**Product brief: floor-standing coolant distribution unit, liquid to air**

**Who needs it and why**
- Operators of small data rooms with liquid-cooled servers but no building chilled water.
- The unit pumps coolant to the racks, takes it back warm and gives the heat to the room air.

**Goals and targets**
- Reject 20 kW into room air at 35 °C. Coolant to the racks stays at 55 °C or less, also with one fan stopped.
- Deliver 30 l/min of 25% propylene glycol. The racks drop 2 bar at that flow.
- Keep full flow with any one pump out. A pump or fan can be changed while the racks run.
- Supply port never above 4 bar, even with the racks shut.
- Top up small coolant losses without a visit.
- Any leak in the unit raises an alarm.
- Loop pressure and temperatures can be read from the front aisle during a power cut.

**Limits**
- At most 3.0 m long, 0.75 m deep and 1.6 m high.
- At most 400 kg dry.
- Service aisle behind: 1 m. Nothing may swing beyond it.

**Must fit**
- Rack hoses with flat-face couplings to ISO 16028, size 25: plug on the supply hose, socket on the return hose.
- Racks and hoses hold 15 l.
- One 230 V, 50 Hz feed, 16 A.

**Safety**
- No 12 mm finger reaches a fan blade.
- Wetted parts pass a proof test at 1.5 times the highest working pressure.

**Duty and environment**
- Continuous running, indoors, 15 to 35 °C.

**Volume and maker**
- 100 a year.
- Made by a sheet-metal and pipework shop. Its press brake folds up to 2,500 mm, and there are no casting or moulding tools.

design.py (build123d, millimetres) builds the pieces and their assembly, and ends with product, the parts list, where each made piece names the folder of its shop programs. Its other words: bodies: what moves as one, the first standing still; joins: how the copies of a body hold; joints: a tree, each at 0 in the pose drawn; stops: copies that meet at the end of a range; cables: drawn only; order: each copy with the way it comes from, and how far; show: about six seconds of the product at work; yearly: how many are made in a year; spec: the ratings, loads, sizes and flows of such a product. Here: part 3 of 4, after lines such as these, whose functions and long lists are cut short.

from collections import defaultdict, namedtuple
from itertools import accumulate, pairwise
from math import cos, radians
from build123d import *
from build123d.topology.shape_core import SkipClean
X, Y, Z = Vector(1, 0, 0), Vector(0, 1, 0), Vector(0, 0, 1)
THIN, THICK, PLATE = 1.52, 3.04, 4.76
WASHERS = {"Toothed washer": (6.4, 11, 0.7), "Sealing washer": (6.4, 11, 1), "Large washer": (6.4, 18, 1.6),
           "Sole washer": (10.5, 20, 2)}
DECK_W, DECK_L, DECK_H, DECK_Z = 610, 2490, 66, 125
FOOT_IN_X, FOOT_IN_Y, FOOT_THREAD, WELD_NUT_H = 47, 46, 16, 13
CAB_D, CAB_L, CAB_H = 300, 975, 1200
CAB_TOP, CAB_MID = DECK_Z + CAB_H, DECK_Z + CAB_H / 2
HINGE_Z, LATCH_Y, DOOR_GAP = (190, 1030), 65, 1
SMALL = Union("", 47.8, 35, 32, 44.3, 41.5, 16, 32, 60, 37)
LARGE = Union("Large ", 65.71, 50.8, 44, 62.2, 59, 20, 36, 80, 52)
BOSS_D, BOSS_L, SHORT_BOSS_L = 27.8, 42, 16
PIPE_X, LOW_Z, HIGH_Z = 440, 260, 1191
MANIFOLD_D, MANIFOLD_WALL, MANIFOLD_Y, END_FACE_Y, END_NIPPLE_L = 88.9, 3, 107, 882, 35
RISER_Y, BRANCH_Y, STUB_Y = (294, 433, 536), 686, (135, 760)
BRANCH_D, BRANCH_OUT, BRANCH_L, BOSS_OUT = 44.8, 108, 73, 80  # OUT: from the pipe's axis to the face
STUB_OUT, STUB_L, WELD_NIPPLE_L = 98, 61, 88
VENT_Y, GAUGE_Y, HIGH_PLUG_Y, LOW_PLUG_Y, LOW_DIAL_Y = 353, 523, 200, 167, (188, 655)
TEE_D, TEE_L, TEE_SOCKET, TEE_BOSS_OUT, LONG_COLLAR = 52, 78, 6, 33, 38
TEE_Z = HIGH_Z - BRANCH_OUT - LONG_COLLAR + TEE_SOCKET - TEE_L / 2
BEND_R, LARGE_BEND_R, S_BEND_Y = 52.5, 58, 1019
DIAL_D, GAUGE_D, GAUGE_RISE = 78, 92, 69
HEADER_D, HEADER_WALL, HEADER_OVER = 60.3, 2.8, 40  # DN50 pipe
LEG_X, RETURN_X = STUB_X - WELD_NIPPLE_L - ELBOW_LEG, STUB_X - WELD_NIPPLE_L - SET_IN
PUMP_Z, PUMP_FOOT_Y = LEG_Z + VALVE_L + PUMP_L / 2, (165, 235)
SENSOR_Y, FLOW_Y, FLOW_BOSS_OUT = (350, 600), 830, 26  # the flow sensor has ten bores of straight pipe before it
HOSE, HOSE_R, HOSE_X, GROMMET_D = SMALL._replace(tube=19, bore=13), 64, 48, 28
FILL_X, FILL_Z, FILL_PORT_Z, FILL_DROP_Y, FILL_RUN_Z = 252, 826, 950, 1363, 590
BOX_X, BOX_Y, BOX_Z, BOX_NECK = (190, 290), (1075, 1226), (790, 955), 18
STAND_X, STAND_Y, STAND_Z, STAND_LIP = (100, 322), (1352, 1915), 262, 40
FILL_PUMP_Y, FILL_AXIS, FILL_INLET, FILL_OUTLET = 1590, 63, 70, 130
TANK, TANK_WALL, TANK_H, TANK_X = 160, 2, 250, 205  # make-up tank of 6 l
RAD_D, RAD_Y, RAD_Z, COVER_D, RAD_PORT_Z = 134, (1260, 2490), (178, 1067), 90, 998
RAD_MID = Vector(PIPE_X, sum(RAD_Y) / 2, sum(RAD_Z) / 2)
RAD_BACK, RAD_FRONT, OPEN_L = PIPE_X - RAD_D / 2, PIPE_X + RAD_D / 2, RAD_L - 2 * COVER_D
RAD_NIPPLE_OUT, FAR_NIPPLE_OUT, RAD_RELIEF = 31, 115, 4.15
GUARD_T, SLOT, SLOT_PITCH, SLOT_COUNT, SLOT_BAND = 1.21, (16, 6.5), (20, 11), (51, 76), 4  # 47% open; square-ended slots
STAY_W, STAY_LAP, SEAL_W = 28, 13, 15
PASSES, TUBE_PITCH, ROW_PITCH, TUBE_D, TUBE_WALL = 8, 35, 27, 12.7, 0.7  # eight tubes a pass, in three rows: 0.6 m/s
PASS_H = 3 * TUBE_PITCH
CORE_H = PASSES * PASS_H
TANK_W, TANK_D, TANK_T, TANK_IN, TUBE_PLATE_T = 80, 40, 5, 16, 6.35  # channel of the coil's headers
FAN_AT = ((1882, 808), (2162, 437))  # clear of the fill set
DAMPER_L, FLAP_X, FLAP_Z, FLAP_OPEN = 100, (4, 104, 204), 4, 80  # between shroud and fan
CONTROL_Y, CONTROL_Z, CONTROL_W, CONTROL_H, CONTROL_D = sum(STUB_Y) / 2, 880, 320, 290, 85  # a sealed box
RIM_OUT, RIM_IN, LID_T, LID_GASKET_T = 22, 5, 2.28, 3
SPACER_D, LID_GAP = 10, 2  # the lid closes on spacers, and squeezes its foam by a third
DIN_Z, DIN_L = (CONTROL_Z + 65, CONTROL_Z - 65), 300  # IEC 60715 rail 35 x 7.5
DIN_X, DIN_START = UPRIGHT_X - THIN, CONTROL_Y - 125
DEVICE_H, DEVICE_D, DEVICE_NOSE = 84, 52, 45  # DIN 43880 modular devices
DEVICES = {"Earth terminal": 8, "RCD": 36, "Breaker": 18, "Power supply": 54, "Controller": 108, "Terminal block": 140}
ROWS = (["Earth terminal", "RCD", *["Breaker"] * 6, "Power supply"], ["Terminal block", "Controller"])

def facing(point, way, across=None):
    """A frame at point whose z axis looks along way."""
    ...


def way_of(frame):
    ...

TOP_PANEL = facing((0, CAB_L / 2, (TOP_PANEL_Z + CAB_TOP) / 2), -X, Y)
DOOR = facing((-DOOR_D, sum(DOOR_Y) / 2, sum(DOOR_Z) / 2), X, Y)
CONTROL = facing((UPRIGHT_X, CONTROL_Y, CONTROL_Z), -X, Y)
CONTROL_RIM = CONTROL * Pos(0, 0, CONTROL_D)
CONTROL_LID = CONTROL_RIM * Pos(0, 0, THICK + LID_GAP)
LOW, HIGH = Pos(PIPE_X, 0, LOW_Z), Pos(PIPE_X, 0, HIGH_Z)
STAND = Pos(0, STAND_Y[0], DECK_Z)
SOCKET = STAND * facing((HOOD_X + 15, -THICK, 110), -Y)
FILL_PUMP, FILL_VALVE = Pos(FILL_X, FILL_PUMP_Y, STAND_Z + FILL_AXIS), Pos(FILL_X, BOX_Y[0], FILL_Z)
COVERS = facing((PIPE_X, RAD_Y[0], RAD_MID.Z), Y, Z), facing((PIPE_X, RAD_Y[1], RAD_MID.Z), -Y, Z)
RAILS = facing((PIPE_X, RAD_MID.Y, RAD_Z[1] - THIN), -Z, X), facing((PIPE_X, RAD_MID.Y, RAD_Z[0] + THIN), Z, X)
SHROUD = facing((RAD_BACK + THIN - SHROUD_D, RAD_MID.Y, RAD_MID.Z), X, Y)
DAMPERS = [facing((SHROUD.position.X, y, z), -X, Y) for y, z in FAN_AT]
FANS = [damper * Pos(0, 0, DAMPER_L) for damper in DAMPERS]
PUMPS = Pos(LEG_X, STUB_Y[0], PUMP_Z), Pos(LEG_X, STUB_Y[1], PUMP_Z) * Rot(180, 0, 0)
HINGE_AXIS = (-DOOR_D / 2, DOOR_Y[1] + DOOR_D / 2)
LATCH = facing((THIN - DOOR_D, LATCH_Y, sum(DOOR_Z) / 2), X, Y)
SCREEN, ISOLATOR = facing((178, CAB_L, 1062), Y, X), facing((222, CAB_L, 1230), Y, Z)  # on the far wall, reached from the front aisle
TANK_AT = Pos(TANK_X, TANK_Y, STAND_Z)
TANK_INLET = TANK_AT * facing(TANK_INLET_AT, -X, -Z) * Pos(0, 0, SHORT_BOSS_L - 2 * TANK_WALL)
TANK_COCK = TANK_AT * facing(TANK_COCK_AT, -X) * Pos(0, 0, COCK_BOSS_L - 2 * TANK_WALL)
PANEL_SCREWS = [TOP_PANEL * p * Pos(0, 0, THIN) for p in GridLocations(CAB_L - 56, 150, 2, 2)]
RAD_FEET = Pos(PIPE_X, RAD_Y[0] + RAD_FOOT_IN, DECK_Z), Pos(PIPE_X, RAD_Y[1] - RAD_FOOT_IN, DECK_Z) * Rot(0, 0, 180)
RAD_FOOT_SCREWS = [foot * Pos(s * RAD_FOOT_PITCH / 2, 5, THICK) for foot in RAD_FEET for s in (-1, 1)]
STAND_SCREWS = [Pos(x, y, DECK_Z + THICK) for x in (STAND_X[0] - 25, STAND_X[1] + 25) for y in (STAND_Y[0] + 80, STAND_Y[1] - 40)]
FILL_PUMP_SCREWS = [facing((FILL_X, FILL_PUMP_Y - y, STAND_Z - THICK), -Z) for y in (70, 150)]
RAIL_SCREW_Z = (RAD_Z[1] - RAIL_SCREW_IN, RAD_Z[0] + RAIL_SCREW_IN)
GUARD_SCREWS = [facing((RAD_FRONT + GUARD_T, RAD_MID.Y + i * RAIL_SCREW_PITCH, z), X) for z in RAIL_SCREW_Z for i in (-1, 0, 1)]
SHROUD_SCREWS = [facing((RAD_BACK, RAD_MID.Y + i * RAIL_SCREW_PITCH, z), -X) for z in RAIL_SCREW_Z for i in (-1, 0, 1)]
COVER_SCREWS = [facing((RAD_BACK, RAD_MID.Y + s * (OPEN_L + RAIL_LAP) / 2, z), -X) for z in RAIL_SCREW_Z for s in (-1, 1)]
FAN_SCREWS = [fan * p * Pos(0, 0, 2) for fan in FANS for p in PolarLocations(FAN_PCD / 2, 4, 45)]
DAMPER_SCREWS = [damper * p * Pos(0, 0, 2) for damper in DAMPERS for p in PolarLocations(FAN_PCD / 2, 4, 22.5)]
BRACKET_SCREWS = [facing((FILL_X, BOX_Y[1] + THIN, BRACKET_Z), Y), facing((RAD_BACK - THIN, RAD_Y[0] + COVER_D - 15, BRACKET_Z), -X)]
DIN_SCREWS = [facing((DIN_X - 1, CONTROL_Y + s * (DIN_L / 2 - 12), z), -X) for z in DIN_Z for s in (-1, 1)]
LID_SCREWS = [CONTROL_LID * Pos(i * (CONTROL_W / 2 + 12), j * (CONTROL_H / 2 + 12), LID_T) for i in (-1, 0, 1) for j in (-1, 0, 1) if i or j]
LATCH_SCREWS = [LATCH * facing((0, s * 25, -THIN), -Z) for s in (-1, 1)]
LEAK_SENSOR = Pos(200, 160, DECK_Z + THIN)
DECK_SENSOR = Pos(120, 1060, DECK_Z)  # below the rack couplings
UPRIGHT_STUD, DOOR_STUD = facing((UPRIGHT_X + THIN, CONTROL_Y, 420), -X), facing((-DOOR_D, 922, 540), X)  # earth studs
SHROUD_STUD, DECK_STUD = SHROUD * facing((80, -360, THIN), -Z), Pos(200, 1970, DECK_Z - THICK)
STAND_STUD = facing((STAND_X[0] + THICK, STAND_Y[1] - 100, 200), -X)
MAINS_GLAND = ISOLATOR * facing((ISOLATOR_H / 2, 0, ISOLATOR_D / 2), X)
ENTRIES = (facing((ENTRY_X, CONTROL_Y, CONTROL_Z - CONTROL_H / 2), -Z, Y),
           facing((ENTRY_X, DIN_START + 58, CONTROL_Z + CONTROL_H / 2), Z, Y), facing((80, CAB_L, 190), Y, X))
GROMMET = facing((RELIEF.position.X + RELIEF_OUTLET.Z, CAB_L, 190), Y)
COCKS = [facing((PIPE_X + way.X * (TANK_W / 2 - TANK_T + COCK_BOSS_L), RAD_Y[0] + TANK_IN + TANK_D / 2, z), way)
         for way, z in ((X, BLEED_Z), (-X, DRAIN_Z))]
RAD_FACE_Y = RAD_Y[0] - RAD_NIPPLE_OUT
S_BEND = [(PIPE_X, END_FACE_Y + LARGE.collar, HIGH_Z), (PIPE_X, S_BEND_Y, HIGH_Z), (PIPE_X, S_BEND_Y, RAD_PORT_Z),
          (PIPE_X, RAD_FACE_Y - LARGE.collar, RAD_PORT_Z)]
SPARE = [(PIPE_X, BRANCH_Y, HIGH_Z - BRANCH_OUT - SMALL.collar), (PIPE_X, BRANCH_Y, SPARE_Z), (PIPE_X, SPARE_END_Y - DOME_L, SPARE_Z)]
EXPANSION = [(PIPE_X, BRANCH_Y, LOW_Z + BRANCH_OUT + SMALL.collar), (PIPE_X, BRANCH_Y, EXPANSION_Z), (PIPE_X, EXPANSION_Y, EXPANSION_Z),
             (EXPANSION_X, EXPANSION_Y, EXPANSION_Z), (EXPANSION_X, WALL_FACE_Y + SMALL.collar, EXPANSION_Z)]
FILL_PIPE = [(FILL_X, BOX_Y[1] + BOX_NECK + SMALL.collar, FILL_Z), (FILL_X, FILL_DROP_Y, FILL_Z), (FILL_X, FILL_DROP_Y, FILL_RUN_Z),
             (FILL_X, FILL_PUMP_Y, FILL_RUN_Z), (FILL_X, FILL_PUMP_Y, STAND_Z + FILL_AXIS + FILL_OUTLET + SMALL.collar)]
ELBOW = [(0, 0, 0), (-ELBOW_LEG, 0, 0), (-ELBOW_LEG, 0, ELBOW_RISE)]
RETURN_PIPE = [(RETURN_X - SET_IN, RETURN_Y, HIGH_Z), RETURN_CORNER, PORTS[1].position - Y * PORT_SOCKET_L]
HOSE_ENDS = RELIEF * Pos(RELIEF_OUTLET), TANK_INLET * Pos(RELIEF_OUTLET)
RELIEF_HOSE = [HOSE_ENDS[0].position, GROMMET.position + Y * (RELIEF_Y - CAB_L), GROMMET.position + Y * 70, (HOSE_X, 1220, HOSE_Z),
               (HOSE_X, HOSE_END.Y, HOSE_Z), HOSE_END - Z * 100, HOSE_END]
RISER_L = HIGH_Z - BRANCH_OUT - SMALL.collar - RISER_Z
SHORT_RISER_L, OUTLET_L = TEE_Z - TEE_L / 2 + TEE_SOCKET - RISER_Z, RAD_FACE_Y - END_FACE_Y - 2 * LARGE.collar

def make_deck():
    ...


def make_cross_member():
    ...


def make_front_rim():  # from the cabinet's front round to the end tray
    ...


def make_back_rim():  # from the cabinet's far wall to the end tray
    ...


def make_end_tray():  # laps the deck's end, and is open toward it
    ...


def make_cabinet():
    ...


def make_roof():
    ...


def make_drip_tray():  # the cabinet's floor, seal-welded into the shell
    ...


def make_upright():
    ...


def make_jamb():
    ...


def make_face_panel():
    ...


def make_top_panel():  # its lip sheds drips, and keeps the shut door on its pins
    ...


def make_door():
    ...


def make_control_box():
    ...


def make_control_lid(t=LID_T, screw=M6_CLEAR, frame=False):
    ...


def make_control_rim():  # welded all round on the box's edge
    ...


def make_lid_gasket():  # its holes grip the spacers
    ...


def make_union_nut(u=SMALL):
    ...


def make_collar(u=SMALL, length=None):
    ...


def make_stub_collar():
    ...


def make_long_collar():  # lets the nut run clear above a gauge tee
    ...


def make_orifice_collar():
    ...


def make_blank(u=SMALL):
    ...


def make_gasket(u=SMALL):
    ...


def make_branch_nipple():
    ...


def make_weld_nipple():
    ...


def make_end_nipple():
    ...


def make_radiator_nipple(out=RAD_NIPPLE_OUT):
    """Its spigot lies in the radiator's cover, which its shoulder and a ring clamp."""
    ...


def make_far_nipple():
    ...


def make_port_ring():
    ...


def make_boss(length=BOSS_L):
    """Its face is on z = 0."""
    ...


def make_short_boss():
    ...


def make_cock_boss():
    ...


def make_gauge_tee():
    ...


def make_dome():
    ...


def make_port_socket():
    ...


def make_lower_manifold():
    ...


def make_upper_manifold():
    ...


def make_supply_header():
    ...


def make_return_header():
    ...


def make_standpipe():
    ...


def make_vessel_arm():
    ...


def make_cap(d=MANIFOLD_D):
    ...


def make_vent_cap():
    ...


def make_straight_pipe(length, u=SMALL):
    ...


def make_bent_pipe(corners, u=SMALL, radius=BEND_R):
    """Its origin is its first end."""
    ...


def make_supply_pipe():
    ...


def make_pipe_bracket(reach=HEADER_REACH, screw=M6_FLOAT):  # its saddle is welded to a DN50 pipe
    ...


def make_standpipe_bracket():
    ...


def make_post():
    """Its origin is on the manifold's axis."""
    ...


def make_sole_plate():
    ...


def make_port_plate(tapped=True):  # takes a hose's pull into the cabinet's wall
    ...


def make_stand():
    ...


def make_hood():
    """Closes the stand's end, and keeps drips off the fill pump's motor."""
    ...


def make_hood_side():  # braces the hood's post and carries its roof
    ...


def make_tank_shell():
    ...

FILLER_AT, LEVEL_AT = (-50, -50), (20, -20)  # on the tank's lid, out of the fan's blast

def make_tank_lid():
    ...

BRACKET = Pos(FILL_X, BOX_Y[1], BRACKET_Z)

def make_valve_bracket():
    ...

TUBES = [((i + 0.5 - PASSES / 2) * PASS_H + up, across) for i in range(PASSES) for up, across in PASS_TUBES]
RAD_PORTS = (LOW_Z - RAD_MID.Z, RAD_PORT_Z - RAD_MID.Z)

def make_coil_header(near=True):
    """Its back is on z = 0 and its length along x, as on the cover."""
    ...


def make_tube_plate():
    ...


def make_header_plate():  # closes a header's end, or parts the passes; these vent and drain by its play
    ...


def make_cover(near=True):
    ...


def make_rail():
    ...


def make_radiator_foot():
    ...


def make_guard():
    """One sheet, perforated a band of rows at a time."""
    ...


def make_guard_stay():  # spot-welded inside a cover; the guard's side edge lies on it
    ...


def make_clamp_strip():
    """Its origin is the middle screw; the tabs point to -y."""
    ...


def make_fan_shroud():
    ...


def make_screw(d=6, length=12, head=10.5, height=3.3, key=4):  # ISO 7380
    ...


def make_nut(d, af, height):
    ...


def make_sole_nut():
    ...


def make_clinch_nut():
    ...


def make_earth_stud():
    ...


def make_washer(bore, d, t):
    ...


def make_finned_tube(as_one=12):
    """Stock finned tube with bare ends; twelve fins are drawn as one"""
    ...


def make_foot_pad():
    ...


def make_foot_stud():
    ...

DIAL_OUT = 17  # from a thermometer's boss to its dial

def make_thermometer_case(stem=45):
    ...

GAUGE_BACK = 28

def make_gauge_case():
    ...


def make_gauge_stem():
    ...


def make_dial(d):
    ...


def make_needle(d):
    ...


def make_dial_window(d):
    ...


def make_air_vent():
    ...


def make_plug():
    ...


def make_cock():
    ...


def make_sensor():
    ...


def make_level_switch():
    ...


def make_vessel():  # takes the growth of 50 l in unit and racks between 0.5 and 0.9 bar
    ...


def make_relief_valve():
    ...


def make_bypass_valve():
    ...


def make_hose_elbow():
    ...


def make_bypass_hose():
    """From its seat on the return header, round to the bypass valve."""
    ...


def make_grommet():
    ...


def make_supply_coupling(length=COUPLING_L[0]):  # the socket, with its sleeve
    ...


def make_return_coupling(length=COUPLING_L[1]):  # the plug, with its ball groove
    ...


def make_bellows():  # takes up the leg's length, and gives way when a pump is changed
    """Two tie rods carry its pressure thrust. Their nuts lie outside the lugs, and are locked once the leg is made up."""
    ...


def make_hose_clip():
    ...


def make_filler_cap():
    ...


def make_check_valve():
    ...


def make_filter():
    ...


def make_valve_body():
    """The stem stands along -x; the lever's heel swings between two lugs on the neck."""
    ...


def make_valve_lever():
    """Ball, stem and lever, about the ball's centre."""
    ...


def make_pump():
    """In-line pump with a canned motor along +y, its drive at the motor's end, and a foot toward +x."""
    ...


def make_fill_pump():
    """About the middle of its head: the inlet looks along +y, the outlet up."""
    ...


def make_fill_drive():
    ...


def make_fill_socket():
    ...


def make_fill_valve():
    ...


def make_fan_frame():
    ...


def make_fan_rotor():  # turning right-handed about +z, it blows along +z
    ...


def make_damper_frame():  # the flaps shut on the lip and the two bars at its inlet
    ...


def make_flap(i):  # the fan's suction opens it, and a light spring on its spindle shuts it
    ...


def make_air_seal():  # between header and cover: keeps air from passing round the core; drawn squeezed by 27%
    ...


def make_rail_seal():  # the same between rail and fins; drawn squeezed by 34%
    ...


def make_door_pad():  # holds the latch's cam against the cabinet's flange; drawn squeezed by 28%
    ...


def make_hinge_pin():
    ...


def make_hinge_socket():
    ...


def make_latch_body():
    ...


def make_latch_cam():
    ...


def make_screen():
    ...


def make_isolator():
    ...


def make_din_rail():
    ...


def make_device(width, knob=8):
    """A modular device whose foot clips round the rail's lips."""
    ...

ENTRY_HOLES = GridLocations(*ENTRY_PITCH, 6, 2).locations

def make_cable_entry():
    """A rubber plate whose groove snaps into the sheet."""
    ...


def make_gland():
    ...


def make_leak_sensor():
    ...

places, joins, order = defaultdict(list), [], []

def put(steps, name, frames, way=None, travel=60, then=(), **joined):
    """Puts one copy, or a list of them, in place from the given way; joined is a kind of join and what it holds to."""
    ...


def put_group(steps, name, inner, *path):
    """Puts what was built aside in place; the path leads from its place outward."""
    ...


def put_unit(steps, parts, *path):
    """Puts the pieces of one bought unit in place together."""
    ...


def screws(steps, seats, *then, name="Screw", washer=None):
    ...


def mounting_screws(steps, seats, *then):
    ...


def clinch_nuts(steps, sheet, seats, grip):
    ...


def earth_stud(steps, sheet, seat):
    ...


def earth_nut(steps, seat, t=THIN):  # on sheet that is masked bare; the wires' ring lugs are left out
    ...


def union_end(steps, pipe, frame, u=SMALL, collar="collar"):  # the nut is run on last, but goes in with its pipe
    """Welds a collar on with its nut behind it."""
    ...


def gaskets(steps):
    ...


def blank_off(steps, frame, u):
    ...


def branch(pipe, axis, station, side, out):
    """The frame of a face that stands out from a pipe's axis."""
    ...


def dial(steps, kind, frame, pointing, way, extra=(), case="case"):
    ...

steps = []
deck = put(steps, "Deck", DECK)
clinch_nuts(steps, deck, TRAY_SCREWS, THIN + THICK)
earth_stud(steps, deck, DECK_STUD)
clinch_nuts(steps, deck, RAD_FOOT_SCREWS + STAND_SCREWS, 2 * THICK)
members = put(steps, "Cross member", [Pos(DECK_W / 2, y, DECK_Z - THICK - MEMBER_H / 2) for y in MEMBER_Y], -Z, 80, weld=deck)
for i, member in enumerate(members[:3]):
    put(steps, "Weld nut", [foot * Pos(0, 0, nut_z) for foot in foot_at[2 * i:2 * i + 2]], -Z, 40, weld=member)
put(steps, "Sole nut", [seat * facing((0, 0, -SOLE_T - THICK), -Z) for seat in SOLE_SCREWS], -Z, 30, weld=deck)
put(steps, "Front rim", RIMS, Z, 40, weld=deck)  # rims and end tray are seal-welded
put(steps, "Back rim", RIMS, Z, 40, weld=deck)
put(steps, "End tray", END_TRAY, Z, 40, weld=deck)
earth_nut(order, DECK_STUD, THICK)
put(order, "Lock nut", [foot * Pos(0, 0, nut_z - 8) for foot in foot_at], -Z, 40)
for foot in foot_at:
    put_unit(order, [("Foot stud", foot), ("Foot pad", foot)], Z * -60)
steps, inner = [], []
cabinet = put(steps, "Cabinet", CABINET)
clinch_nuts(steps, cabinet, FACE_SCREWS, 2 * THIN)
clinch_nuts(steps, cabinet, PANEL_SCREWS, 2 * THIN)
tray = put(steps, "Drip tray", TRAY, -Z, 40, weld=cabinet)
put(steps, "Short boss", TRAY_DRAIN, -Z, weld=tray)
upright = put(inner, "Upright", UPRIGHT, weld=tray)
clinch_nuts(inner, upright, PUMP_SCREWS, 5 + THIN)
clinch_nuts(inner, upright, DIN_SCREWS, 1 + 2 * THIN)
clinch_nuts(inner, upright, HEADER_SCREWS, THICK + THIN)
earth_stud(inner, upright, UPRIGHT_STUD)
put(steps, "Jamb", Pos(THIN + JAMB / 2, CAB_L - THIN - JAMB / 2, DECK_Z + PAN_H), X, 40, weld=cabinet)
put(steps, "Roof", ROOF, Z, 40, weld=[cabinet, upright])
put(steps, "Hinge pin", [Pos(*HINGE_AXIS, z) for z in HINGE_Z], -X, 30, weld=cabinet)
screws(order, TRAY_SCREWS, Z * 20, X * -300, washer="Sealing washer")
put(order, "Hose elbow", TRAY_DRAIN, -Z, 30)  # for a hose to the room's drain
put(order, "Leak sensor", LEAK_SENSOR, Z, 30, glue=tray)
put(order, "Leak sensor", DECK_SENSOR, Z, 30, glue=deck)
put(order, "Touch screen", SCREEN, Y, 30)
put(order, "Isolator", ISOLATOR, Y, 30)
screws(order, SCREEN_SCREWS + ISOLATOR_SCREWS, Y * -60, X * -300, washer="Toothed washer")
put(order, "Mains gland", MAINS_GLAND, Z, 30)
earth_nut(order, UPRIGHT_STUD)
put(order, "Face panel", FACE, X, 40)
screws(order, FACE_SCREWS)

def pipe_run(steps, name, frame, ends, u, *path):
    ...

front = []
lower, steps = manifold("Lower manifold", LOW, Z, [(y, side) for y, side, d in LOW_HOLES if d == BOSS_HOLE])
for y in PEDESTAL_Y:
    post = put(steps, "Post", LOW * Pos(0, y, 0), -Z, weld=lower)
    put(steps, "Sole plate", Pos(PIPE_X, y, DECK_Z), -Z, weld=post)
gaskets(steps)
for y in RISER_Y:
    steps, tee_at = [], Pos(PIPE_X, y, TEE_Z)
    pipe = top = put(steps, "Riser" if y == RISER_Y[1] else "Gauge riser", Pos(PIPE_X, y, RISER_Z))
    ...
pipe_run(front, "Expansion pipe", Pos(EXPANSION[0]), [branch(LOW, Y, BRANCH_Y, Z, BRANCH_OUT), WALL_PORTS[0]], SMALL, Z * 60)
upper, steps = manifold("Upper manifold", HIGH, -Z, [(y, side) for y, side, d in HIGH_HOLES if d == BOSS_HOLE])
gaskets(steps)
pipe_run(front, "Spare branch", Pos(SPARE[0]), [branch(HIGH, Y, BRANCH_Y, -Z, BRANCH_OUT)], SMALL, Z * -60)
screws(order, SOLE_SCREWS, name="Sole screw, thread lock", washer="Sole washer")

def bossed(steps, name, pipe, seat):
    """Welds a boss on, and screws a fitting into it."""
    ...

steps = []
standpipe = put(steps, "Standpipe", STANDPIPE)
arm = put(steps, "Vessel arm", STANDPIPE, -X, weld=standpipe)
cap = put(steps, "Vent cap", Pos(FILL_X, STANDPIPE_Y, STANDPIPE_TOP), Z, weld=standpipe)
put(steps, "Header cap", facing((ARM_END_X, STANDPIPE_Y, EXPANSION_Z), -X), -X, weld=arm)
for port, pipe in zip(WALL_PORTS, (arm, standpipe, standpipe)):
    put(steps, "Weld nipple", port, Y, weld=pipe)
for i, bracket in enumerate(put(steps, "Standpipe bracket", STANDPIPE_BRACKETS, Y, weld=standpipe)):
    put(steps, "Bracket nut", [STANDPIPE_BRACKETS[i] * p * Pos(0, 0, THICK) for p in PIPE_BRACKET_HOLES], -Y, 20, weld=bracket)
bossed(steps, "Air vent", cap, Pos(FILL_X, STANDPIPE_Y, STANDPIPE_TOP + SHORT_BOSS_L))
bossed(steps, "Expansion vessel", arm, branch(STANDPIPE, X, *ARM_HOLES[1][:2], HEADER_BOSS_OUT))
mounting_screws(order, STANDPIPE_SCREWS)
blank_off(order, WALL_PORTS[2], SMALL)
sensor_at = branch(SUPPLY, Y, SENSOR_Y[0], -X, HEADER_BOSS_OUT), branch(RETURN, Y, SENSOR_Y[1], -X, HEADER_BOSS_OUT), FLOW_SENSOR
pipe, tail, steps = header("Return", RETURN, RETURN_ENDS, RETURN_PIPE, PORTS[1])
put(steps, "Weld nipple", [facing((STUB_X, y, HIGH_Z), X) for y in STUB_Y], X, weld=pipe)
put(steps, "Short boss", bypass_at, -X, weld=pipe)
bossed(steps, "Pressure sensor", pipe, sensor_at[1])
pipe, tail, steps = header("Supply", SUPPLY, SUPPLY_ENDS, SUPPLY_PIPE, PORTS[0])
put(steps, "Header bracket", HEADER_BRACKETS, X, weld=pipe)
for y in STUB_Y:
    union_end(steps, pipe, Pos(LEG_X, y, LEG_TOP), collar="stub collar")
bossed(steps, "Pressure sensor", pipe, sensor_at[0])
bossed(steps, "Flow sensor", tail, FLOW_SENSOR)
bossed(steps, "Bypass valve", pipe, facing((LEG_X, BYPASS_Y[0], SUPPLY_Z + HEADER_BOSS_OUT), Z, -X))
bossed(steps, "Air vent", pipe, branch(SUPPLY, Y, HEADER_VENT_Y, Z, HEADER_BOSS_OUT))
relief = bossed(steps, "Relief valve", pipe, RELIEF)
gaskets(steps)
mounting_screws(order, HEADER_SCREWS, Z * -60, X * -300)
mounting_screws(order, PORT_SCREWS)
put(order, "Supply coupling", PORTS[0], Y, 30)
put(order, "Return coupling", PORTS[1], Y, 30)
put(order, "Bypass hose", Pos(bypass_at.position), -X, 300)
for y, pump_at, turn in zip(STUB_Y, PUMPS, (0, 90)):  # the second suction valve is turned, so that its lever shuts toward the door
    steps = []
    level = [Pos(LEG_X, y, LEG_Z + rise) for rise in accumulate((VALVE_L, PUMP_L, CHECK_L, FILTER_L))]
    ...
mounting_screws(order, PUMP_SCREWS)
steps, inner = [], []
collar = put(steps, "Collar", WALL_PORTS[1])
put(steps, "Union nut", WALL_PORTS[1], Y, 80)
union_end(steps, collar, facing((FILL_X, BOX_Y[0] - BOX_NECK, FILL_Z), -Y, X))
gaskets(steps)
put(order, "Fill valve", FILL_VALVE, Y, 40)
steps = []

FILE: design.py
lid_at = TANK_AT * Pos(0, 0, TANK_H)
filler_at, level_at = lid_at * Pos(*FILLER_AT, WELD_NIPPLE_L - 20), lid_at * Pos(*LEVEL_AT, SHORT_BOSS_L)
stand = put(steps, "Stand", STAND)
earth_stud(steps, stand, STAND_STUD)  # of the hardened kind that clinches in stainless sheet
hood = put(steps, "Hood", STAND, -Y, 200, weld=stand)
put(steps, "Hood side", facing((STAND_X[1] - 10, STAND_Y[0], STAND_Z), X, Y), Y, 160, weld=[stand, hood])
shell = put(steps, "Tank shell", TANK_AT, Z, weld=stand)
lid = put(steps, "Tank lid", lid_at, Z, weld=shell)
put(steps, "Weld nipple", filler_at, Z, weld=lid)
put(steps, "Short boss", level_at, Z, weld=lid)
put(steps, "Cock boss", TANK_COCK, -X, weld=shell)

union_end(steps, shell, FILL_PUMP * facing(Y * FILL_INLET, Y, X), collar="stub collar")
tank_inlet = bossed(steps, "Hose elbow", shell, TANK_INLET)
put(steps, "Cock", TANK_COCK, -X)
gaskets(steps)
put_unit(steps, [("Fill pump", FILL_PUMP), ("Fill drive", FILL_PUMP)], Y * -20, X * -300)
mounting_screws(steps, FILL_PUMP_SCREWS, Z * -35, X * -200)
earth_nut(steps, STAND_STUD, THICK)
put(steps, "Fill socket", SOCKET, -Y, 30)
put(steps, "Socket nut", SOCKET * facing((0, 0, -THICK), -Z), Y, 30)
put(steps, "Filler cap", filler_at, Z, 30)
put(steps, "Level switch", level_at, Z, 240)
pipe_run(steps, "Fill pipe", Pos(FILL_PIPE[0]),
         [facing((FILL_X, BOX_Y[1] + BOX_NECK, FILL_Z), Y, X), FILL_PUMP * Pos(0, 0, FILL_OUTLET)], SMALL, Z * 60)
put_group(order, "fill set", steps, Y * 20, Z * 25, X * -500)
mounting_screws(order, STAND_SCREWS)

# Radiator pipes
for name, z0, z1 in (("S bend", HIGH_Z, RAD_PORT_Z), ("Outlet pipe", LOW_Z, LOW_Z)):
    start = (PIPE_X, END_FACE_Y + LARGE.collar, z0)
    pipe_run(order, name, Pos(start) if z0 != z1 else facing(start, Y),
             [facing((PIPE_X, END_FACE_Y, z0), Y, X), facing((PIPE_X, RAD_FACE_Y, z1), -Y, X)], LARGE, Y * 60)

# Core: the tubes' ends are TIG-welded in the tube plates, then the plates between the passes; the channels close the headers last
rad = []
tube_plates = [put(rad, "Tube plate", COVERS[0] * Pos(0, 0, TANK_IN + TANK_D))]
tubes = put(rad, "Finned tube", [facing(RAD_MID + (across, 0, up), Y) for up, across in TUBES], Y, 30, weld=tube_plates)
tube_plates.append(put(rad, "Tube plate", COVERS[1] * Pos(0, 0, TANK_IN + TANK_D), Y, 30, weld=tubes))
for cover, plate, end, out in zip(COVERS, tube_plates, ("Near", "Far"), (RAD_NIPPLE_OUT, FAR_NIPPLE_OUT)):
    steps, back, inward = [], cover * Pos(0, 0, TANK_IN), way_of(cover)
    parting = [i * PASS_H - (CORE_H + PLATE) / 2 for i in range(1 if end == "Near" else 2, PASSES, 2)]
    plates = put(rad, "Header plate", [back * facing((x, 0, (TANK_D + TANK_T) / 2), X, Y) for x in (-CORE_H / 2, CORE_H / 2 - PLATE, *parting)],
                 -inward, weld=plate)
    tank = put(steps, f"{end} header", back, weld=[plate, *plates[:2]])
    put(steps, "Radiator nipple" if end == "Near" else "Far nipple", [cover * facing((x, 0, -out), -Z) for x in RAD_PORTS], -inward, weld=tank)
    for cock in COCKS if end == "Near" else ():
        put(steps, "Cock boss", cock, way_of(cock), weld=tank)
    put_group(rad, tank, steps, inward * -60)
for cover, plate in zip(COVERS, tube_plates):
    put(rad, "Air seal", Pos(cover.position + way_of(cover) * (TANK_IN + TANK_D)), X, glue=plate)

# Casing, guard and fans
for i, frame in enumerate(RAILS):
    steps = []
    rail = put(steps, "Rail", frame)
    clinch_nuts(steps, rail, GUARD_SCREWS[3 * i:3 * i + 3], GUARD_T + 2 * THIN)
    clinch_nuts(steps, rail, SHROUD_SCREWS[3 * i:3 * i + 3] + COVER_SCREWS[2 * i:2 * i + 2], 2 * THIN)
    put(steps, "Rail seal", frame, way_of(frame), 40, glue=rail)
    put_group(rad, rail, steps, way_of(frame) * -60)
for frame, foot, end in zip(COVERS, RAD_FEET, ("Near", "Far")):
    steps, inward = [], way_of(frame)
    cover = put(steps, f"{end} cover", frame)
    if end == "Near":
        clinch_nuts(steps, cover, BRACKET_SCREWS[1:], 2 * THIN)
    put(steps, "Radiator foot", foot, -Z, weld=cover)
    stay_at = frame.position + inward * (COVER_D + STAY_LAP - STAY_W / 2) + X * (RAD_D / 2 - THIN)
    put(steps, "Guard stay", facing(stay_at, -X, Y), inward, 40, weld=cover)
    put_group(rad, cover, steps, inward * -240)
    put(rad, "Port ring", [frame * facing((x, 0, 0), -Z) for x in RAD_PORTS], -inward, 140)
screws(rad, COVER_SCREWS)
for cock in COCKS:
    put(rad, "Cock", cock, way_of(cock))
for x in RAD_PORTS:
    blank_off(rad, COVERS[1] * facing((x, 0, -FAR_NIPPLE_OUT), -Z, Y), LARGE)
put(rad, "Guard", facing((RAD_FRONT - THIN, RAD_MID.Y, RAD_MID.Z), X, Y), X, 30)
put(rad, "Clamp strip", [facing((RAD_FRONT - THIN + GUARD_T, RAD_MID.Y, z), X, way) for z, way in zip(RAIL_SCREW_Z, (Y, -Y))], X, 30)
screws(rad, GUARD_SCREWS)
steps = []
shroud = put(steps, "Fan shroud", SHROUD)
clinch_nuts(steps, shroud, DAMPER_SCREWS, 2 + THIN)
earth_stud(steps, shroud, SHROUD_STUD)
earth_nut(steps, SHROUD_STUD)
put_group(rad, "shroud", steps, X * -40)
screws(rad, SHROUD_SCREWS, name="Fan screw, thread lock")
flaps = {}
for damper in DAMPERS:  # the flaps stay shut while their fan is stopped or taken off
    leaves = [(name, damper * Rot(0, 0, turn)) for name in ("Inner flap", "Outer flap") for turn in (0, 180)]
    for flap, (name, frame) in zip(put_unit(rad, [*leaves, ("Damper frame", damper)], X * -40), leaves):
        flaps[flap] = frame * Pos(FLAP_X[name == "Outer flap"], 0, FLAP_Z)
for seat in DAMPER_SCREWS:  # between the damper's flanges
    screws(rad, [seat], seat.x_axis.direction * 22, X * -100, name="Fan screw, thread lock")
rotors = [put_unit(rad, [("Fan rotor", fan), ("Fan frame", fan)], X * -40)[0] for fan in FANS]
screws(rad, FAN_SCREWS, name="Fan screw, thread lock")
put_group(order, "radiator", rad, Y * 25, Z * 25, X * 500)
mounting_screws(order, RAD_FOOT_SCREWS)
put(order, "Valve bracket", BRACKET, -X, 5, [Z * 300])
for seat in BRACKET_SCREWS:
    mounting_screws(order, [seat])

# The relief valve discharges into the make-up tank
put(order, "Grommet", GROMMET, Y, 20, snap=cabinet)
clips = [put(order, "Hose clip", end, end.x_axis.direction, 40, [X * -300]) for end in HOSE_ENDS]
put(order, "Relief hose", Pos(RELIEF_HOSE[0]), press=[relief, tank_inlet], clamp=clips)
order[-1]["in_place"] = "threaded"

# Instruments
gauge_at = branch(HIGH, Y, GAUGE_Y, Z, BOSS_OUT)
dial(order, "Gauge", facing(gauge_at.position + Z * GAUGE_RISE + X * GAUGE_BACK / 2, X, Y), 225, Z, [("Gauge stem", gauge_at)])
for y in RISER_Y[::2]:
    dial(order, "Thermometer", facing((PIPE_X + TEE_BOSS_OUT + DIAL_OUT, y, TEE_Z), X, Y), 178, X)
for y in LOW_DIAL_Y:
    dial(order, "Thermometer", facing((PIPE_X + BOSS_OUT + DIAL_OUT, y, LOW_Z), X, Y), 158, X, case="long case")
put(order, "Air vent", branch(HIGH, Y, VENT_Y, Z, BOSS_OUT), Z, 30)
put(order, "Plug", branch(HIGH, Y, HIGH_PLUG_Y, -Z, BOSS_OUT), -Z, 30)
put(order, "Plug", branch(LOW, Y, LOW_PLUG_Y, Z, BOSS_OUT), Z, 30)

# Controls: devices stand side by side on two rails
steps, device_at = [], {}
box = put(steps, "Control box", CONTROL)
rim = put(steps, "Control rim", CONTROL_RIM, -X, 20, weld=box)
clinch_nuts(steps, rim, LID_SCREWS, LID_T + LID_GAP + THICK)
put(steps, "Lid gasket", CONTROL_RIM * Pos(0, 0, THICK), -X, 20, glue=rim)
put(steps, "Lid spacer", [seat * Pos(0, 0, -LID_T - LID_GAP) for seat in LID_SCREWS], -X, 20)
for entry in ENTRIES[:2]:
    put(steps, "Cable entry", entry, way_of(entry), 20, snap=box)
put_group(order, "control box", steps, X * -300)
for z, row in zip(DIN_Z, ROWS):
    steps, y = [], DIN_START
    rail = put(steps, "DIN rail", facing((DIN_X, CONTROL_Y, z), -X, Y))
    for name in row:
        seat = Vector(DIN_X, y + DEVICES[name] / 2, z)
        device_at[put(steps, name, facing(seat, -X, Y), -X, 20, snap=rail)] = seat - X * 30
        y += DEVICES[name]
    put_group(order, rail, steps, X * -300)
screws(order, DIN_SCREWS)
put(order, "Control lid", CONTROL_LID, -X, 200)
screws(order, LID_SCREWS, washer="Toothed washer")  # these earth the lid
put(order, "Cable entry", ENTRIES[2], Y, 20, snap=cabinet)

# The door drops on its pins; while it is shut, the top panel's lip keeps it there
steps = []
door = put(steps, "Door", DOOR)
door_parts = [door, *put(steps, "Hinge socket", [Pos(*HINGE_AXIS, z) for z in HINGE_Z], Y, 30, weld=door), earth_stud(steps, door, DOOR_STUD)]

pad = put(steps, "Door pad", LATCH * Pos(31 - LATCH_Y, 0, 0), X, 30, glue=door)
door_parts += [pad, *earth_nut(steps, DOOR_STUD)]
put_group(order, "door", steps, Z * 28, X * -100)
# The latch is fitted with the door open; here it comes from behind the shut door
cam, latch = put_unit(order, [("Latch cam", LATCH), ("Latch body", LATCH)], X * 35, Z * 600, Y * 25, X * -100)
door_parts += [latch, *screws(order, LATCH_SCREWS, washer="Toothed washer")]
put(order, "Top panel", TOP_PANEL, -X, 80)
screws(order, PANEL_SCREWS, washer="Toothed washer")  # these earth the panel

# A pump's or fan's cable carries live, neutral, earth and the drive's signal; all runs are tied, and the ties are left out
cables = []
BLACK, SIGNAL, LIVE, NEUTRAL, EARTH = "black rubber", "grey plastic", "brown plastic", "blue plastic", "green-yellow plastic"


def laid(body, d, corners):
    """Straight between the corners, and bent at four diameters where there is room."""
    through = []
    for i, (a, b) in enumerate(pairwise(map(Vector, corners))):
        way = (b - a).normalized()
        ease = way * min(4 * d, 0.45 * (b - a).length)
        through += [[body, a + ease * (i > 0), way], [body, b - ease * (i < len(corners) - 2), way]]
    return through


def cable(d, finish, *corners, on_door=()):
    """What is tied to the door comes first; from there the cable hangs free."""
    cables.append({"d": d, "finish": finish, "through": laid("door", d, on_door) + laid("frame", d, corners)})


def terminal(device, side, x=0, y=0):
    """A clamp in a device's upper (1) or lower (-1) face."""
    return device_at[device] + (x, y, side * DEVICE_H / 2)


def link(finish, start, end, z, d=3):
    cable(d, finish, start, (start.X, start.Y, z), (end.X, end.Y, z), end)


def round_the_row(d, finish, start, end, y):
    """From one side of the upper row of devices to the other."""
    first, last = (OVER_ROW if p.Z > DIN_Z[0] else BETWEEN_ROWS for p in (start, end))
    cable(d, finish, start, (start.X, start.Y, first), (start.X, y, first), (end.X, y, last), (end.X, end.Y, last), end)


def from_above(hole, end):
    """From the gap between the two headers, through the upper entry plate, to a clamp."""
    return (GAP_X, hole.Y, OVER_BOX), (hole.X, hole.Y, OVER_BOX), (hole.X, hole.Y, OVER_ROW), (end.X, end.Y, OVER_ROW), end


# Mains cord from a 16 A feed, isolator, RCD, a breaker for each load, and from there to the terminal block or the 24 V supply
# Each breaker has its own earth-fault trip, ahead of the delayed RCD, so a wet pump or fan leaves its standby running
OVER_ROW, BETWEEN_ROWS, ROW_ENDS = DIN_Z[0] + 58, sum(DIN_Z) / 2, (DIN_START - 15, DIN_START + 223)
GAP_X, OVER_BOX, UNDER_ROOF = (LEG_X + RETURN_X) / 2, CONTROL_Z + CONTROL_H / 2 + 45, CAB_TOP - 15
under, over, through_wall = ([(entry * hole).position for hole in ENTRY_HOLES] for entry in ENTRIES)
gland, back, inlet = MAINS_GLAND.position, ISOLATOR.position - Y * 10, over[0]
cable(8, BLACK, gland + Z * 40, gland - Z * 10)  # the cord is drawn only to just outside its gland
cord_end = Vector(inlet.X, inlet.Y, terminal("RCD-1", 1).Z)
cable(8, BLACK, back, back - Y * 45, (GAP_X, back.Y - 110, UNDER_ROOF), (GAP_X, inlet.Y, UNDER_ROOF), *from_above(inlet, cord_end)[:2], cord_end)
cable(4, EARTH, back + Z * 6, back + (0, -45, 6), (GAP_X, back.Y - 110, UNDER_ROOF + 6), (GAP_X, inlet.Y - 8, UNDER_ROOF + 6),
      *from_above(over[1], terminal("Earth terminal-1", 1)))
cable(3, EARTH, terminal("Earth terminal-1", -1), terminal("Earth terminal-1", -1) + Z * (DIN_Z[1] - DIN_Z[0] + DEVICE_H))
breakers = [name for name in device_at if name.startswith("Breaker")]
for finish, x in ((LIVE, -16), (NEUTRAL, -8)):
    round_the_row(3, finish, terminal("RCD-1", -1, x), terminal(breakers[0], 1, x, -3), ROW_ENDS[0])
    for a, b in pairwise(breakers):
        link(finish, terminal(a, 1, x, 3), terminal(b, 1, x, -3), OVER_ROW)
    for name in breakers[:-1]:
        cable(3, finish, terminal(name, -1, x), terminal(name, -1, x) + Z * (DIN_Z[1] - DIN_Z[0] + DEVICE_H))
    link(finish, terminal(breakers[-1], -1, x), terminal("Power supply-1", -1, x, -18), BETWEEN_ROWS + 5)

for finish, x in (("red plastic", -16), ("black plastic", -8)):
    cable(2, finish, terminal("Power supply-1", -1, x, 15), terminal("Power supply-1", -1, x, 15) + Z * (DIN_Z[1] - DIN_Z[0] + DEVICE_H))
link(SIGNAL, terminal("Controller-1", 1, 12, -42), terminal("Terminal block-1", 1, 12, 55), BETWEEN_ROWS - 5, 5)

# Sensors on the headers, and the touch screen
tips = [(seat * Pos(0, 0, 80)).position for seat in sensor_at] + [SCREEN.position - Y * 10]
holes_over = over[4:11:2]
leads = [[tip, tip - X * 16, (tip.X - 16, tip.Y, OVER_BOX), (tip.X - 16, hole.Y, OVER_BOX)] for tip, hole in zip(tips[:2], holes_over)]
leads.append([tips[2], tips[2] + (10, 0, 10), (GAP_X, FLOW_Y - 60, UNDER_ROOF - 10), (GAP_X, holes_over[2].Y, UNDER_ROOF - 10)])
leads.append([tips[3], tips[3] - Y * 30, (GAP_X, tips[3].Y - 80, OVER_BOX)])
for i, (lead, hole) in enumerate(zip(leads, holes_over)):
    cable(5, SIGNAL, *lead, *from_above(hole, terminal("Controller-1", 1, 7 * i - 5, 40)))


def from_below(hole, z):
    """Down from the lower row of devices, through the entry plate, to the height z."""
    return (hole.X, hole.Y, DIN_Z[1] - DEVICE_H / 2), (hole.X, hole.Y, z)


def outward(hole, wall, y):
    """Down to the tray, along it and through the cabinet's far wall, as far as y."""
    return *from_below(hole, wall.Z), (wall.X, hole.Y + 120, wall.Z), (wall.X, y, wall.Z)


# Pumps, leak sensor with its cord round the tray, and earth studs
for pump, hole in zip(PUMPS, (under[3], under[5])):
    drive = (pump * Pos(45, 285, 0)).position
    cable(8, BLACK, *from_below(hole, PUMP_Z + 70), (drive.X, hole.Y, PUMP_Z), drive)
leak, stud, door_stud = LEAK_SENSOR.position + (0, 20, 10), UPRIGHT_STUD.position + (-4, 0, 5), DOOR_STUD.position + (4, 0, -5)
cable(4, SIGNAL, *from_below(under[8], leak.Z), leak + Y * 60, leak)
cord_z = DECK_Z + THIN + 2.5
cable(5, "yellow plastic", leak - Y * 40, *[(x, y, cord_z) for x, y in ((200, 40), (40, 40), (40, 930), (255, 930), (255, 60))])

# The deck's leak sensor: its cord lies on the deck, and on the end tray's floor
deck_leak, deck_cord_z = DECK_SENSOR.position + (0, -20, 10), DECK_Z + 2.5
cable(4, SIGNAL, *outward(under[9], through_wall[11], CAB_L + 25), (deck_leak.X, CAB_L + 25, deck_leak.Z), deck_leak)
cable(5, "yellow plastic", deck_leak + Y * 40,
      *[(x, y, deck_cord_z) for x, y in ((120, 1110), (330, 1110), (330, 30), (585, 30), (585, 2400))],
      *[(x, y, cord_z) for x, y in ((585, 2440), (585, 2600), (300, 2600), (300, 2440))],
      *[(300, y, deck_cord_z) for y in (2400, 1990)])
cable(4, EARTH, *from_below(under[0], stud.Z + 60), stud + Z * 30, stud)

# The door's earth wire hangs 300 along the hinge, with 20 of slack, of which the open door takes 12
cable(4, EARTH, (15, 885, 250), (15, 915, 220), (15, 915, 140), (15, under[1].Y, 140), *from_below(under[1], 140)[::-1],
      on_door=[door_stud, door_stud + (3, -30, -30)])

# Fans, and the earth of deck, radiator and stand, along the deck behind the fill set
for fan, hole, wall, x, y in zip(FANS, (under[2], under[4]), through_wall[0:4:2], (22, 32), (STAND_Y[1] + 25, FAN_AT[1][0])):
    plug, lying = (fan * Pos(0, 100, 115)).position, DECK_Z + 4
    rising = [(plug.X, y, plug.Z - 120), plug - Z * 50] if y != FAN_AT[1][0] else []
    cable(8, BLACK, *outward(hole, wall, CAB_L + 50), (x, CAB_L + 130, lying), (x, y, lying), (plug.X, y, lying), *rising, plug)
wall, stud = through_wall[4], DECK_STUD.position + Z * (THICK + 2.5)
cable(4, EARTH, *outward(under[7], wall, CAB_L + 50), (12, CAB_L + 200, stud.Z), (12, stud.Y, stud.Z), stud - X * 5)
shroud_stud, stand_stud = SHROUD_STUD.position + (-4, 0, -5), STAND_STUD.position + (-THICK - 2.5, 5, 0)
cable(4, EARTH, stud + X * 5, (shroud_stud.X, stud.Y, stud.Z), shroud_stud - Z * 40, shroud_stud)
cable(4, EARTH, stud - Y * 5, stud - Y * 18, (stand_stud.X, stud.Y - 18, stand_stud.Z), stand_stud)

# Fill pump, fill valve and level switch
front, top = STAND_Y[0] - 40, STAND_Z + FILL_AXIS + 78
cable(8, BLACK, *outward(under[6], through_wall[6], front - 80), (113, front, 240), (116, front, 345), (152, front, 410), (152, front, 500),
      (155, front + 45, 500), (155, front + 45, top))
wall, valve = through_wall[9], Vector(BOX_X[0], BOX_Y[0] + 25, BOX_Z[1] - 60)
cable(5, SIGNAL, *outward(under[10], wall, CAB_L + 30), (wall.X, CAB_L + 30, valve.Z), (wall.X, valve.Y, valve.Z), valve)
plug, back, level = (SOCKET * Pos(0, 0, 58)).position, (SOCKET * Pos(0, 0, -10)).position, level_at.position + Z * 25
cable(8, BLACK, *outward(under[11], through_wall[10], front - 160), (113, front - 70, 285), (plug.X - 40, front - 70, 280), plug - Y * 45, plug)
cable(5, SIGNAL, back, (back.X, STAND_Y[1] + 12, back.Z), (level.X, STAND_Y[1] + 12, level.Z - 10), (level.X, level.Y + 50, level.Z + 15),
      level + Z * 15, level)


def copies(name, piece):
    return [frame * piece for frame in places[name]]


if __name__ == "__main__":
    assembly = Compound(children=[
        *copies("Deck", make_deck()),  # Deck
        *copies("Cross member", make_cross_member()),  # Cross member
        *copies("Front rim", make_front_rim()),  # Front rim

        *copies("Back rim", make_back_rim()),  # Back rim
        *copies("End tray", make_end_tray()),  # End tray
        *copies("Cabinet", make_cabinet()),  # Cabinet
        *copies("Roof", make_roof()),  # Roof
        *copies("Drip tray", make_drip_tray()),  # Drip tray
        *copies("Upright", make_upright()),  # Upright
        *copies("Jamb", make_jamb()),  # Jamb
        *copies("Face panel", make_face_panel()),  # Face panel
        *copies("Top panel", make_top_panel()),  # Top panel
        *copies("Door", make_door()),  # Door
        *copies("Control box", make_control_box()),  # Control box
        *copies("Control lid", make_control_lid()),  # Control lid
        *copies("Control rim", make_control_rim()),  # Control rim
        *copies("Lid gasket", make_lid_gasket()),  # Lid gasket
        *copies("Lower manifold", make_lower_manifold()),  # Lower manifold
        *copies("Upper manifold", make_upper_manifold()),  # Upper manifold
        *copies("Manifold cap", make_cap()),  # Manifold cap
        *copies("Post", make_post()),  # Post
        *copies("Sole plate", make_sole_plate()),  # Sole plate
        *copies("End nipple", make_end_nipple()),  # End nipple
        *copies("Branch nipple", make_branch_nipple()),  # Branch nipple
        *copies("Weld nipple", make_weld_nipple()),  # Weld nipple
        *copies("Boss", make_boss()),  # Boss
        *copies("Short boss", make_short_boss()),  # Short boss
        *copies("Cock boss", make_cock_boss()),  # Cock boss
        *copies("Collar", make_collar()),  # Collar
        *copies("Stub collar", make_stub_collar()),  # Stub collar
        *copies("Long collar", make_long_collar()),  # Long collar
        *copies("Orifice collar", make_orifice_collar()),  # Orifice collar
        *copies("Union nut", make_union_nut()),  # Union nut
        *copies("Gasket", make_gasket()),  # Gasket
        *copies("Blank", make_blank()),  # Blank
        *copies("Large collar", make_collar(LARGE)),  # Large collar
        *copies("Large union nut", make_union_nut(LARGE)),  # Large union nut
        *copies("Large gasket", make_gasket(LARGE)),  # Large gasket
        *copies("Large blank", make_blank(LARGE)),  # Large blank
        *copies("Riser", make_straight_pipe(RISER_L)),  # Riser
        *copies("Gauge riser", make_straight_pipe(SHORT_RISER_L)),  # Gauge riser
        *copies("Gauge tee", make_gauge_tee()),  # Gauge tee
        *copies("Spare branch", make_bent_pipe(SPARE)),  # Spare branch
        *copies("Dome", make_dome()),  # Dome
        *copies("Expansion pipe", make_bent_pipe(EXPANSION)),  # Expansion pipe
        *copies("Fill pipe", make_bent_pipe(FILL_PIPE)),  # Fill pipe
        *copies("S bend", make_bent_pipe(S_BEND, LARGE, LARGE_BEND_R)),  # S bend
        *copies("Outlet pipe", make_straight_pipe(OUTLET_L, LARGE)),  # Outlet pipe
        *copies("Suction elbow", make_bent_pipe(ELBOW)),  # Suction elbow

        *copies("Supply header", make_supply_header()),  # Supply header
        *copies("Return header", make_return_header()),  # Return header
        *copies("Standpipe", make_standpipe()),  # Standpipe
        *copies("Vessel arm", make_vessel_arm()),  # Vessel arm
        *copies("Header cap", make_cap(HEADER_D)),  # Header cap
        *copies("Vent cap", make_vent_cap()),  # Vent cap
        *copies("Header bracket", make_pipe_bracket()),  # Header bracket
        *copies("Standpipe bracket", make_standpipe_bracket()),  # Standpipe bracket
        *copies("Supply pipe", make_supply_pipe()),  # Supply pipe
        *copies("Return pipe", make_bent_pipe(RETURN_PIPE)),  # Return pipe
        *copies("Port plate", make_port_plate()),  # Port plate
        *copies("Port socket", make_port_socket()),  # Port socket
        *copies("Stand", make_stand()),  # Stand
        *copies("Hood", make_hood()),  # Hood
        *copies("Hood side", make_hood_side()),  # Hood side
        *copies("Tank shell", make_tank_shell()),  # Tank shell
        *copies("Tank lid", make_tank_lid()),  # Tank lid
        *copies("Valve bracket", make_valve_bracket()),  # Valve bracket
        *copies("Finned tube", make_finned_tube()),  # Finned tube
        *copies("Near header", make_coil_header()),  # Near header
        *copies("Far header", make_coil_header(near=False)),  # Far header
        *copies("Tube plate", make_tube_plate()),  # Tube plate
        *copies("Header plate", make_header_plate()),  # Header plate
        *copies("Radiator nipple", make_radiator_nipple()),  # Radiator nipple
        *copies("Far nipple", make_far_nipple()),  # Far nipple
        *copies("Port ring", make_port_ring()),  # Port ring
        *copies("Near cover", make_cover()),  # Near cover
        *copies("Far cover", make_cover(near=False)),  # Far cover
        *copies("Rail", make_rail()),  # Rail
        *copies("Radiator foot", make_radiator_foot()),  # Radiator foot
        *copies("Guard", make_guard()),  # Guard
        *copies("Guard stay", make_guard_stay()),  # Guard stay
        *copies("Clamp strip", make_clamp_strip()),  # Clamp strip
        *copies("Fan shroud", make_fan_shroud()),  # Fan shroud
        *copies("Air seal", make_air_seal()),  # Air seal
        *copies("Rail seal", make_rail_seal()),  # Rail seal
        *copies("Damper frame", make_damper_frame()),  # Damper frame
        *copies("Inner flap", make_flap(0)),  # Inner flap
        *copies("Outer flap", make_flap(1)),  # Outer flap
        *copies("Fan frame", make_fan_frame()),  # Fan frame
        *copies("Fan rotor", make_fan_rotor()),  # Fan rotor
        *copies("Pump", make_pump()),  # Pump
        *copies("Bellows", make_bellows()),  # Bellows
        *copies("Valve body", make_valve_body()),  # Valve body
        *copies("Valve lever", make_valve_lever()),  # Valve lever
        *copies("Valve nut", make_union_nut()),  # Valve nut
        *copies("Check valve", make_check_valve()),  # Check valve
        *copies("Check nut", make_union_nut()),  # Check nut
        *copies("Filter", make_filter()),  # Filter
        *copies("Filter nut", make_union_nut()),  # Filter nut
        *copies("Supply coupling", make_supply_coupling()),  # Supply coupling
        *copies("Return coupling", make_return_coupling()),  # Return coupling
        *copies("Bypass valve", make_bypass_valve()),  # Bypass valve
        *copies("Bypass hose", make_bypass_hose()),  # Bypass hose
        *copies("Expansion vessel", make_vessel()),  # Expansion vessel
        *copies("Relief valve", make_relief_valve()),  # Relief valve
        *copies("Relief hose", make_bent_pipe(RELIEF_HOSE, HOSE, HOSE_R)),  # Relief hose
        *copies("Hose elbow", make_hose_elbow()),  # Hose elbow
        *copies("Grommet", make_grommet()),  # Grommet
        *copies("Hose clip", make_hose_clip()),  # Hose clip
        *copies("Flow sensor", make_sensor()),  # Flow sensor
        *copies("Pressure sensor", make_sensor()),  # Pressure sensor
        *copies("Fill valve", make_fill_valve()),  # Fill valve
        *copies("Fill pump", make_fill_pump()),  # Fill pump
        *copies("Fill drive", make_fill_drive()),  # Fill drive
        *copies("Fill socket", make_fill_socket()),  # Fill socket
        *copies("Socket nut", make_nut(20, 26, 5)),  # Socket nut
        *copies("Filler cap", make_filler_cap()),  # Filler cap
        *copies("Level switch", make_level_switch()),  # Level switch
        *copies("Leak sensor", make_leak_sensor()),  # Leak sensor
        *copies("Gauge case", make_gauge_case()),  # Gauge case
        *copies("Gauge stem", make_gauge_stem()),  # Gauge stem
        *copies("Gauge dial", make_dial(GAUGE_D)),  # Gauge dial
        *copies("Gauge needle", make_needle(GAUGE_D)),  # Gauge needle
        *copies("Gauge window", make_dial_window(GAUGE_D)),  # Gauge window
        *copies("Thermometer case", make_thermometer_case()),  # Thermometer case
        *copies("Thermometer long case", make_thermometer_case(100)),  # Thermometer long case
        *copies("Thermometer dial", make_dial(DIAL_D)),  # Thermometer dial
        *copies("Thermometer needle", make_needle(DIAL_D)),  # Thermometer needle
        *copies("Thermometer window", make_dial_window(DIAL_D)),  # Thermometer window
        *copies("Air vent", make_air_vent()),  # Air vent
        *copies("Plug", make_plug()),  # Plug
        *copies("Cock", make_cock()),  # Cock
        *copies("DIN rail", make_din_rail()),  # DIN rail
        *copies("Isolator", make_isolator()),  # Isolator
        *copies("Earth terminal", make_device(DEVICES["Earth terminal"], 1)),  # Earth terminal
        *copies("RCD", make_device(DEVICES["RCD"])),  # RCD
        *copies("Breaker", make_device(DEVICES["Breaker"])),  # Breaker
        *copies("Power supply", make_device(DEVICES["Power supply"], 1)),  # Power supply
        *copies("Controller", make_device(DEVICES["Controller"], 1)),  # Controller
        *copies("Terminal block", make_device(DEVICES["Terminal block"], 1)),  # Terminal block
        *copies("Cable entry", make_cable_entry()),  # Cable entry
        *copies("Mains gland", make_gland()),  # Mains gland
        *copies("Touch screen", make_screen()),  # Touch screen
        *copies("Hinge pin", make_hinge_pin()),  # Hinge pin
        *copies("Hinge socket", make_hinge_socket()),  # Hinge socket
        *copies("Door pad", make_door_pad()),  # Door pad
        *copies("Latch body", make_latch_body()),  # Latch body
        *copies("Latch cam", make_latch_cam()),  # Latch cam
        *copies("Foot pad", make_foot_pad()),  # Foot pad
        *copies("Foot stud", make_foot_stud()),  # Foot stud
        *copies("Weld nut", make_nut(FOOT_THREAD, 24, WELD_NUT_H)),  # Weld nut
        *copies("Lock nut", make_nut(FOOT_THREAD, 24, 8)),  # Lock nut
        *copies("Sole screw, thread lock", make_screw(10, 25, 17.5, 5.5, 6)),  # Sole screw, thread lock
        *copies("Sole nut", make_sole_nut()),  # Sole nut
        *copies("Bracket nut", make_nut(6, 11, 5)),  # Bracket nut
        *copies("Earth stud", make_earth_stud()),  # Earth stud
        *copies("Toothed washer", make_washer(*WASHERS["Toothed washer"])),  # Toothed washer
        *copies("Sealing washer", make_washer(*WASHERS["Sealing washer"])),  # Sealing washer
        *copies("Large washer", make_washer(*WASHERS["Large washer"])),  # Large washer
        *copies("Sole washer", make_washer(*WASHERS["Sole washer"])),  # Sole washer
        *copies("Lid spacer", make_washer(6.4, SPACER_D, LID_GAP)),  # Lid spacer
        *copies("Earth nut", make_nut(6, 10, 5.2)),  # Earth nut
        *copies("Clinch nut", make_clinch_nut()),  # Clinch nut
        *copies("Screw", make_screw()),  # Screw
        *copies("Fan screw, thread lock", make_screw()),  # Fan screw, thread lock
        *copies("Mounting screw, thread lock", make_screw(length=16)),  # Mounting screw, thread lock
    ])

WHITE, GREY, ORANGE, STEEL = "#eeeeee paint", "#c9cacb paint", "#c9540f paint", "stainless steel"
SS, DC01 = "stainless steel 304", "steel DC01"


def made(material, finish, *names, **more):
    return {name: {"folder": name.lower().replace(" ", "_"), "material": material, "finish": finish, **more} for name in names}


def bought(name, finish, material, grams, *threads):
    return {"bought": name, "finish": finish, "material": material, "grams": grams} | ({"threads": list(threads)} if threads else {})


def thread(male, d, pitch, start, end):
    start, end = ((0, 0, p) if isinstance(p, (int, float)) else p for p in (start, end))
    return {"male": male, "d": d, "pitch": pitch, "from": start, "to": end}
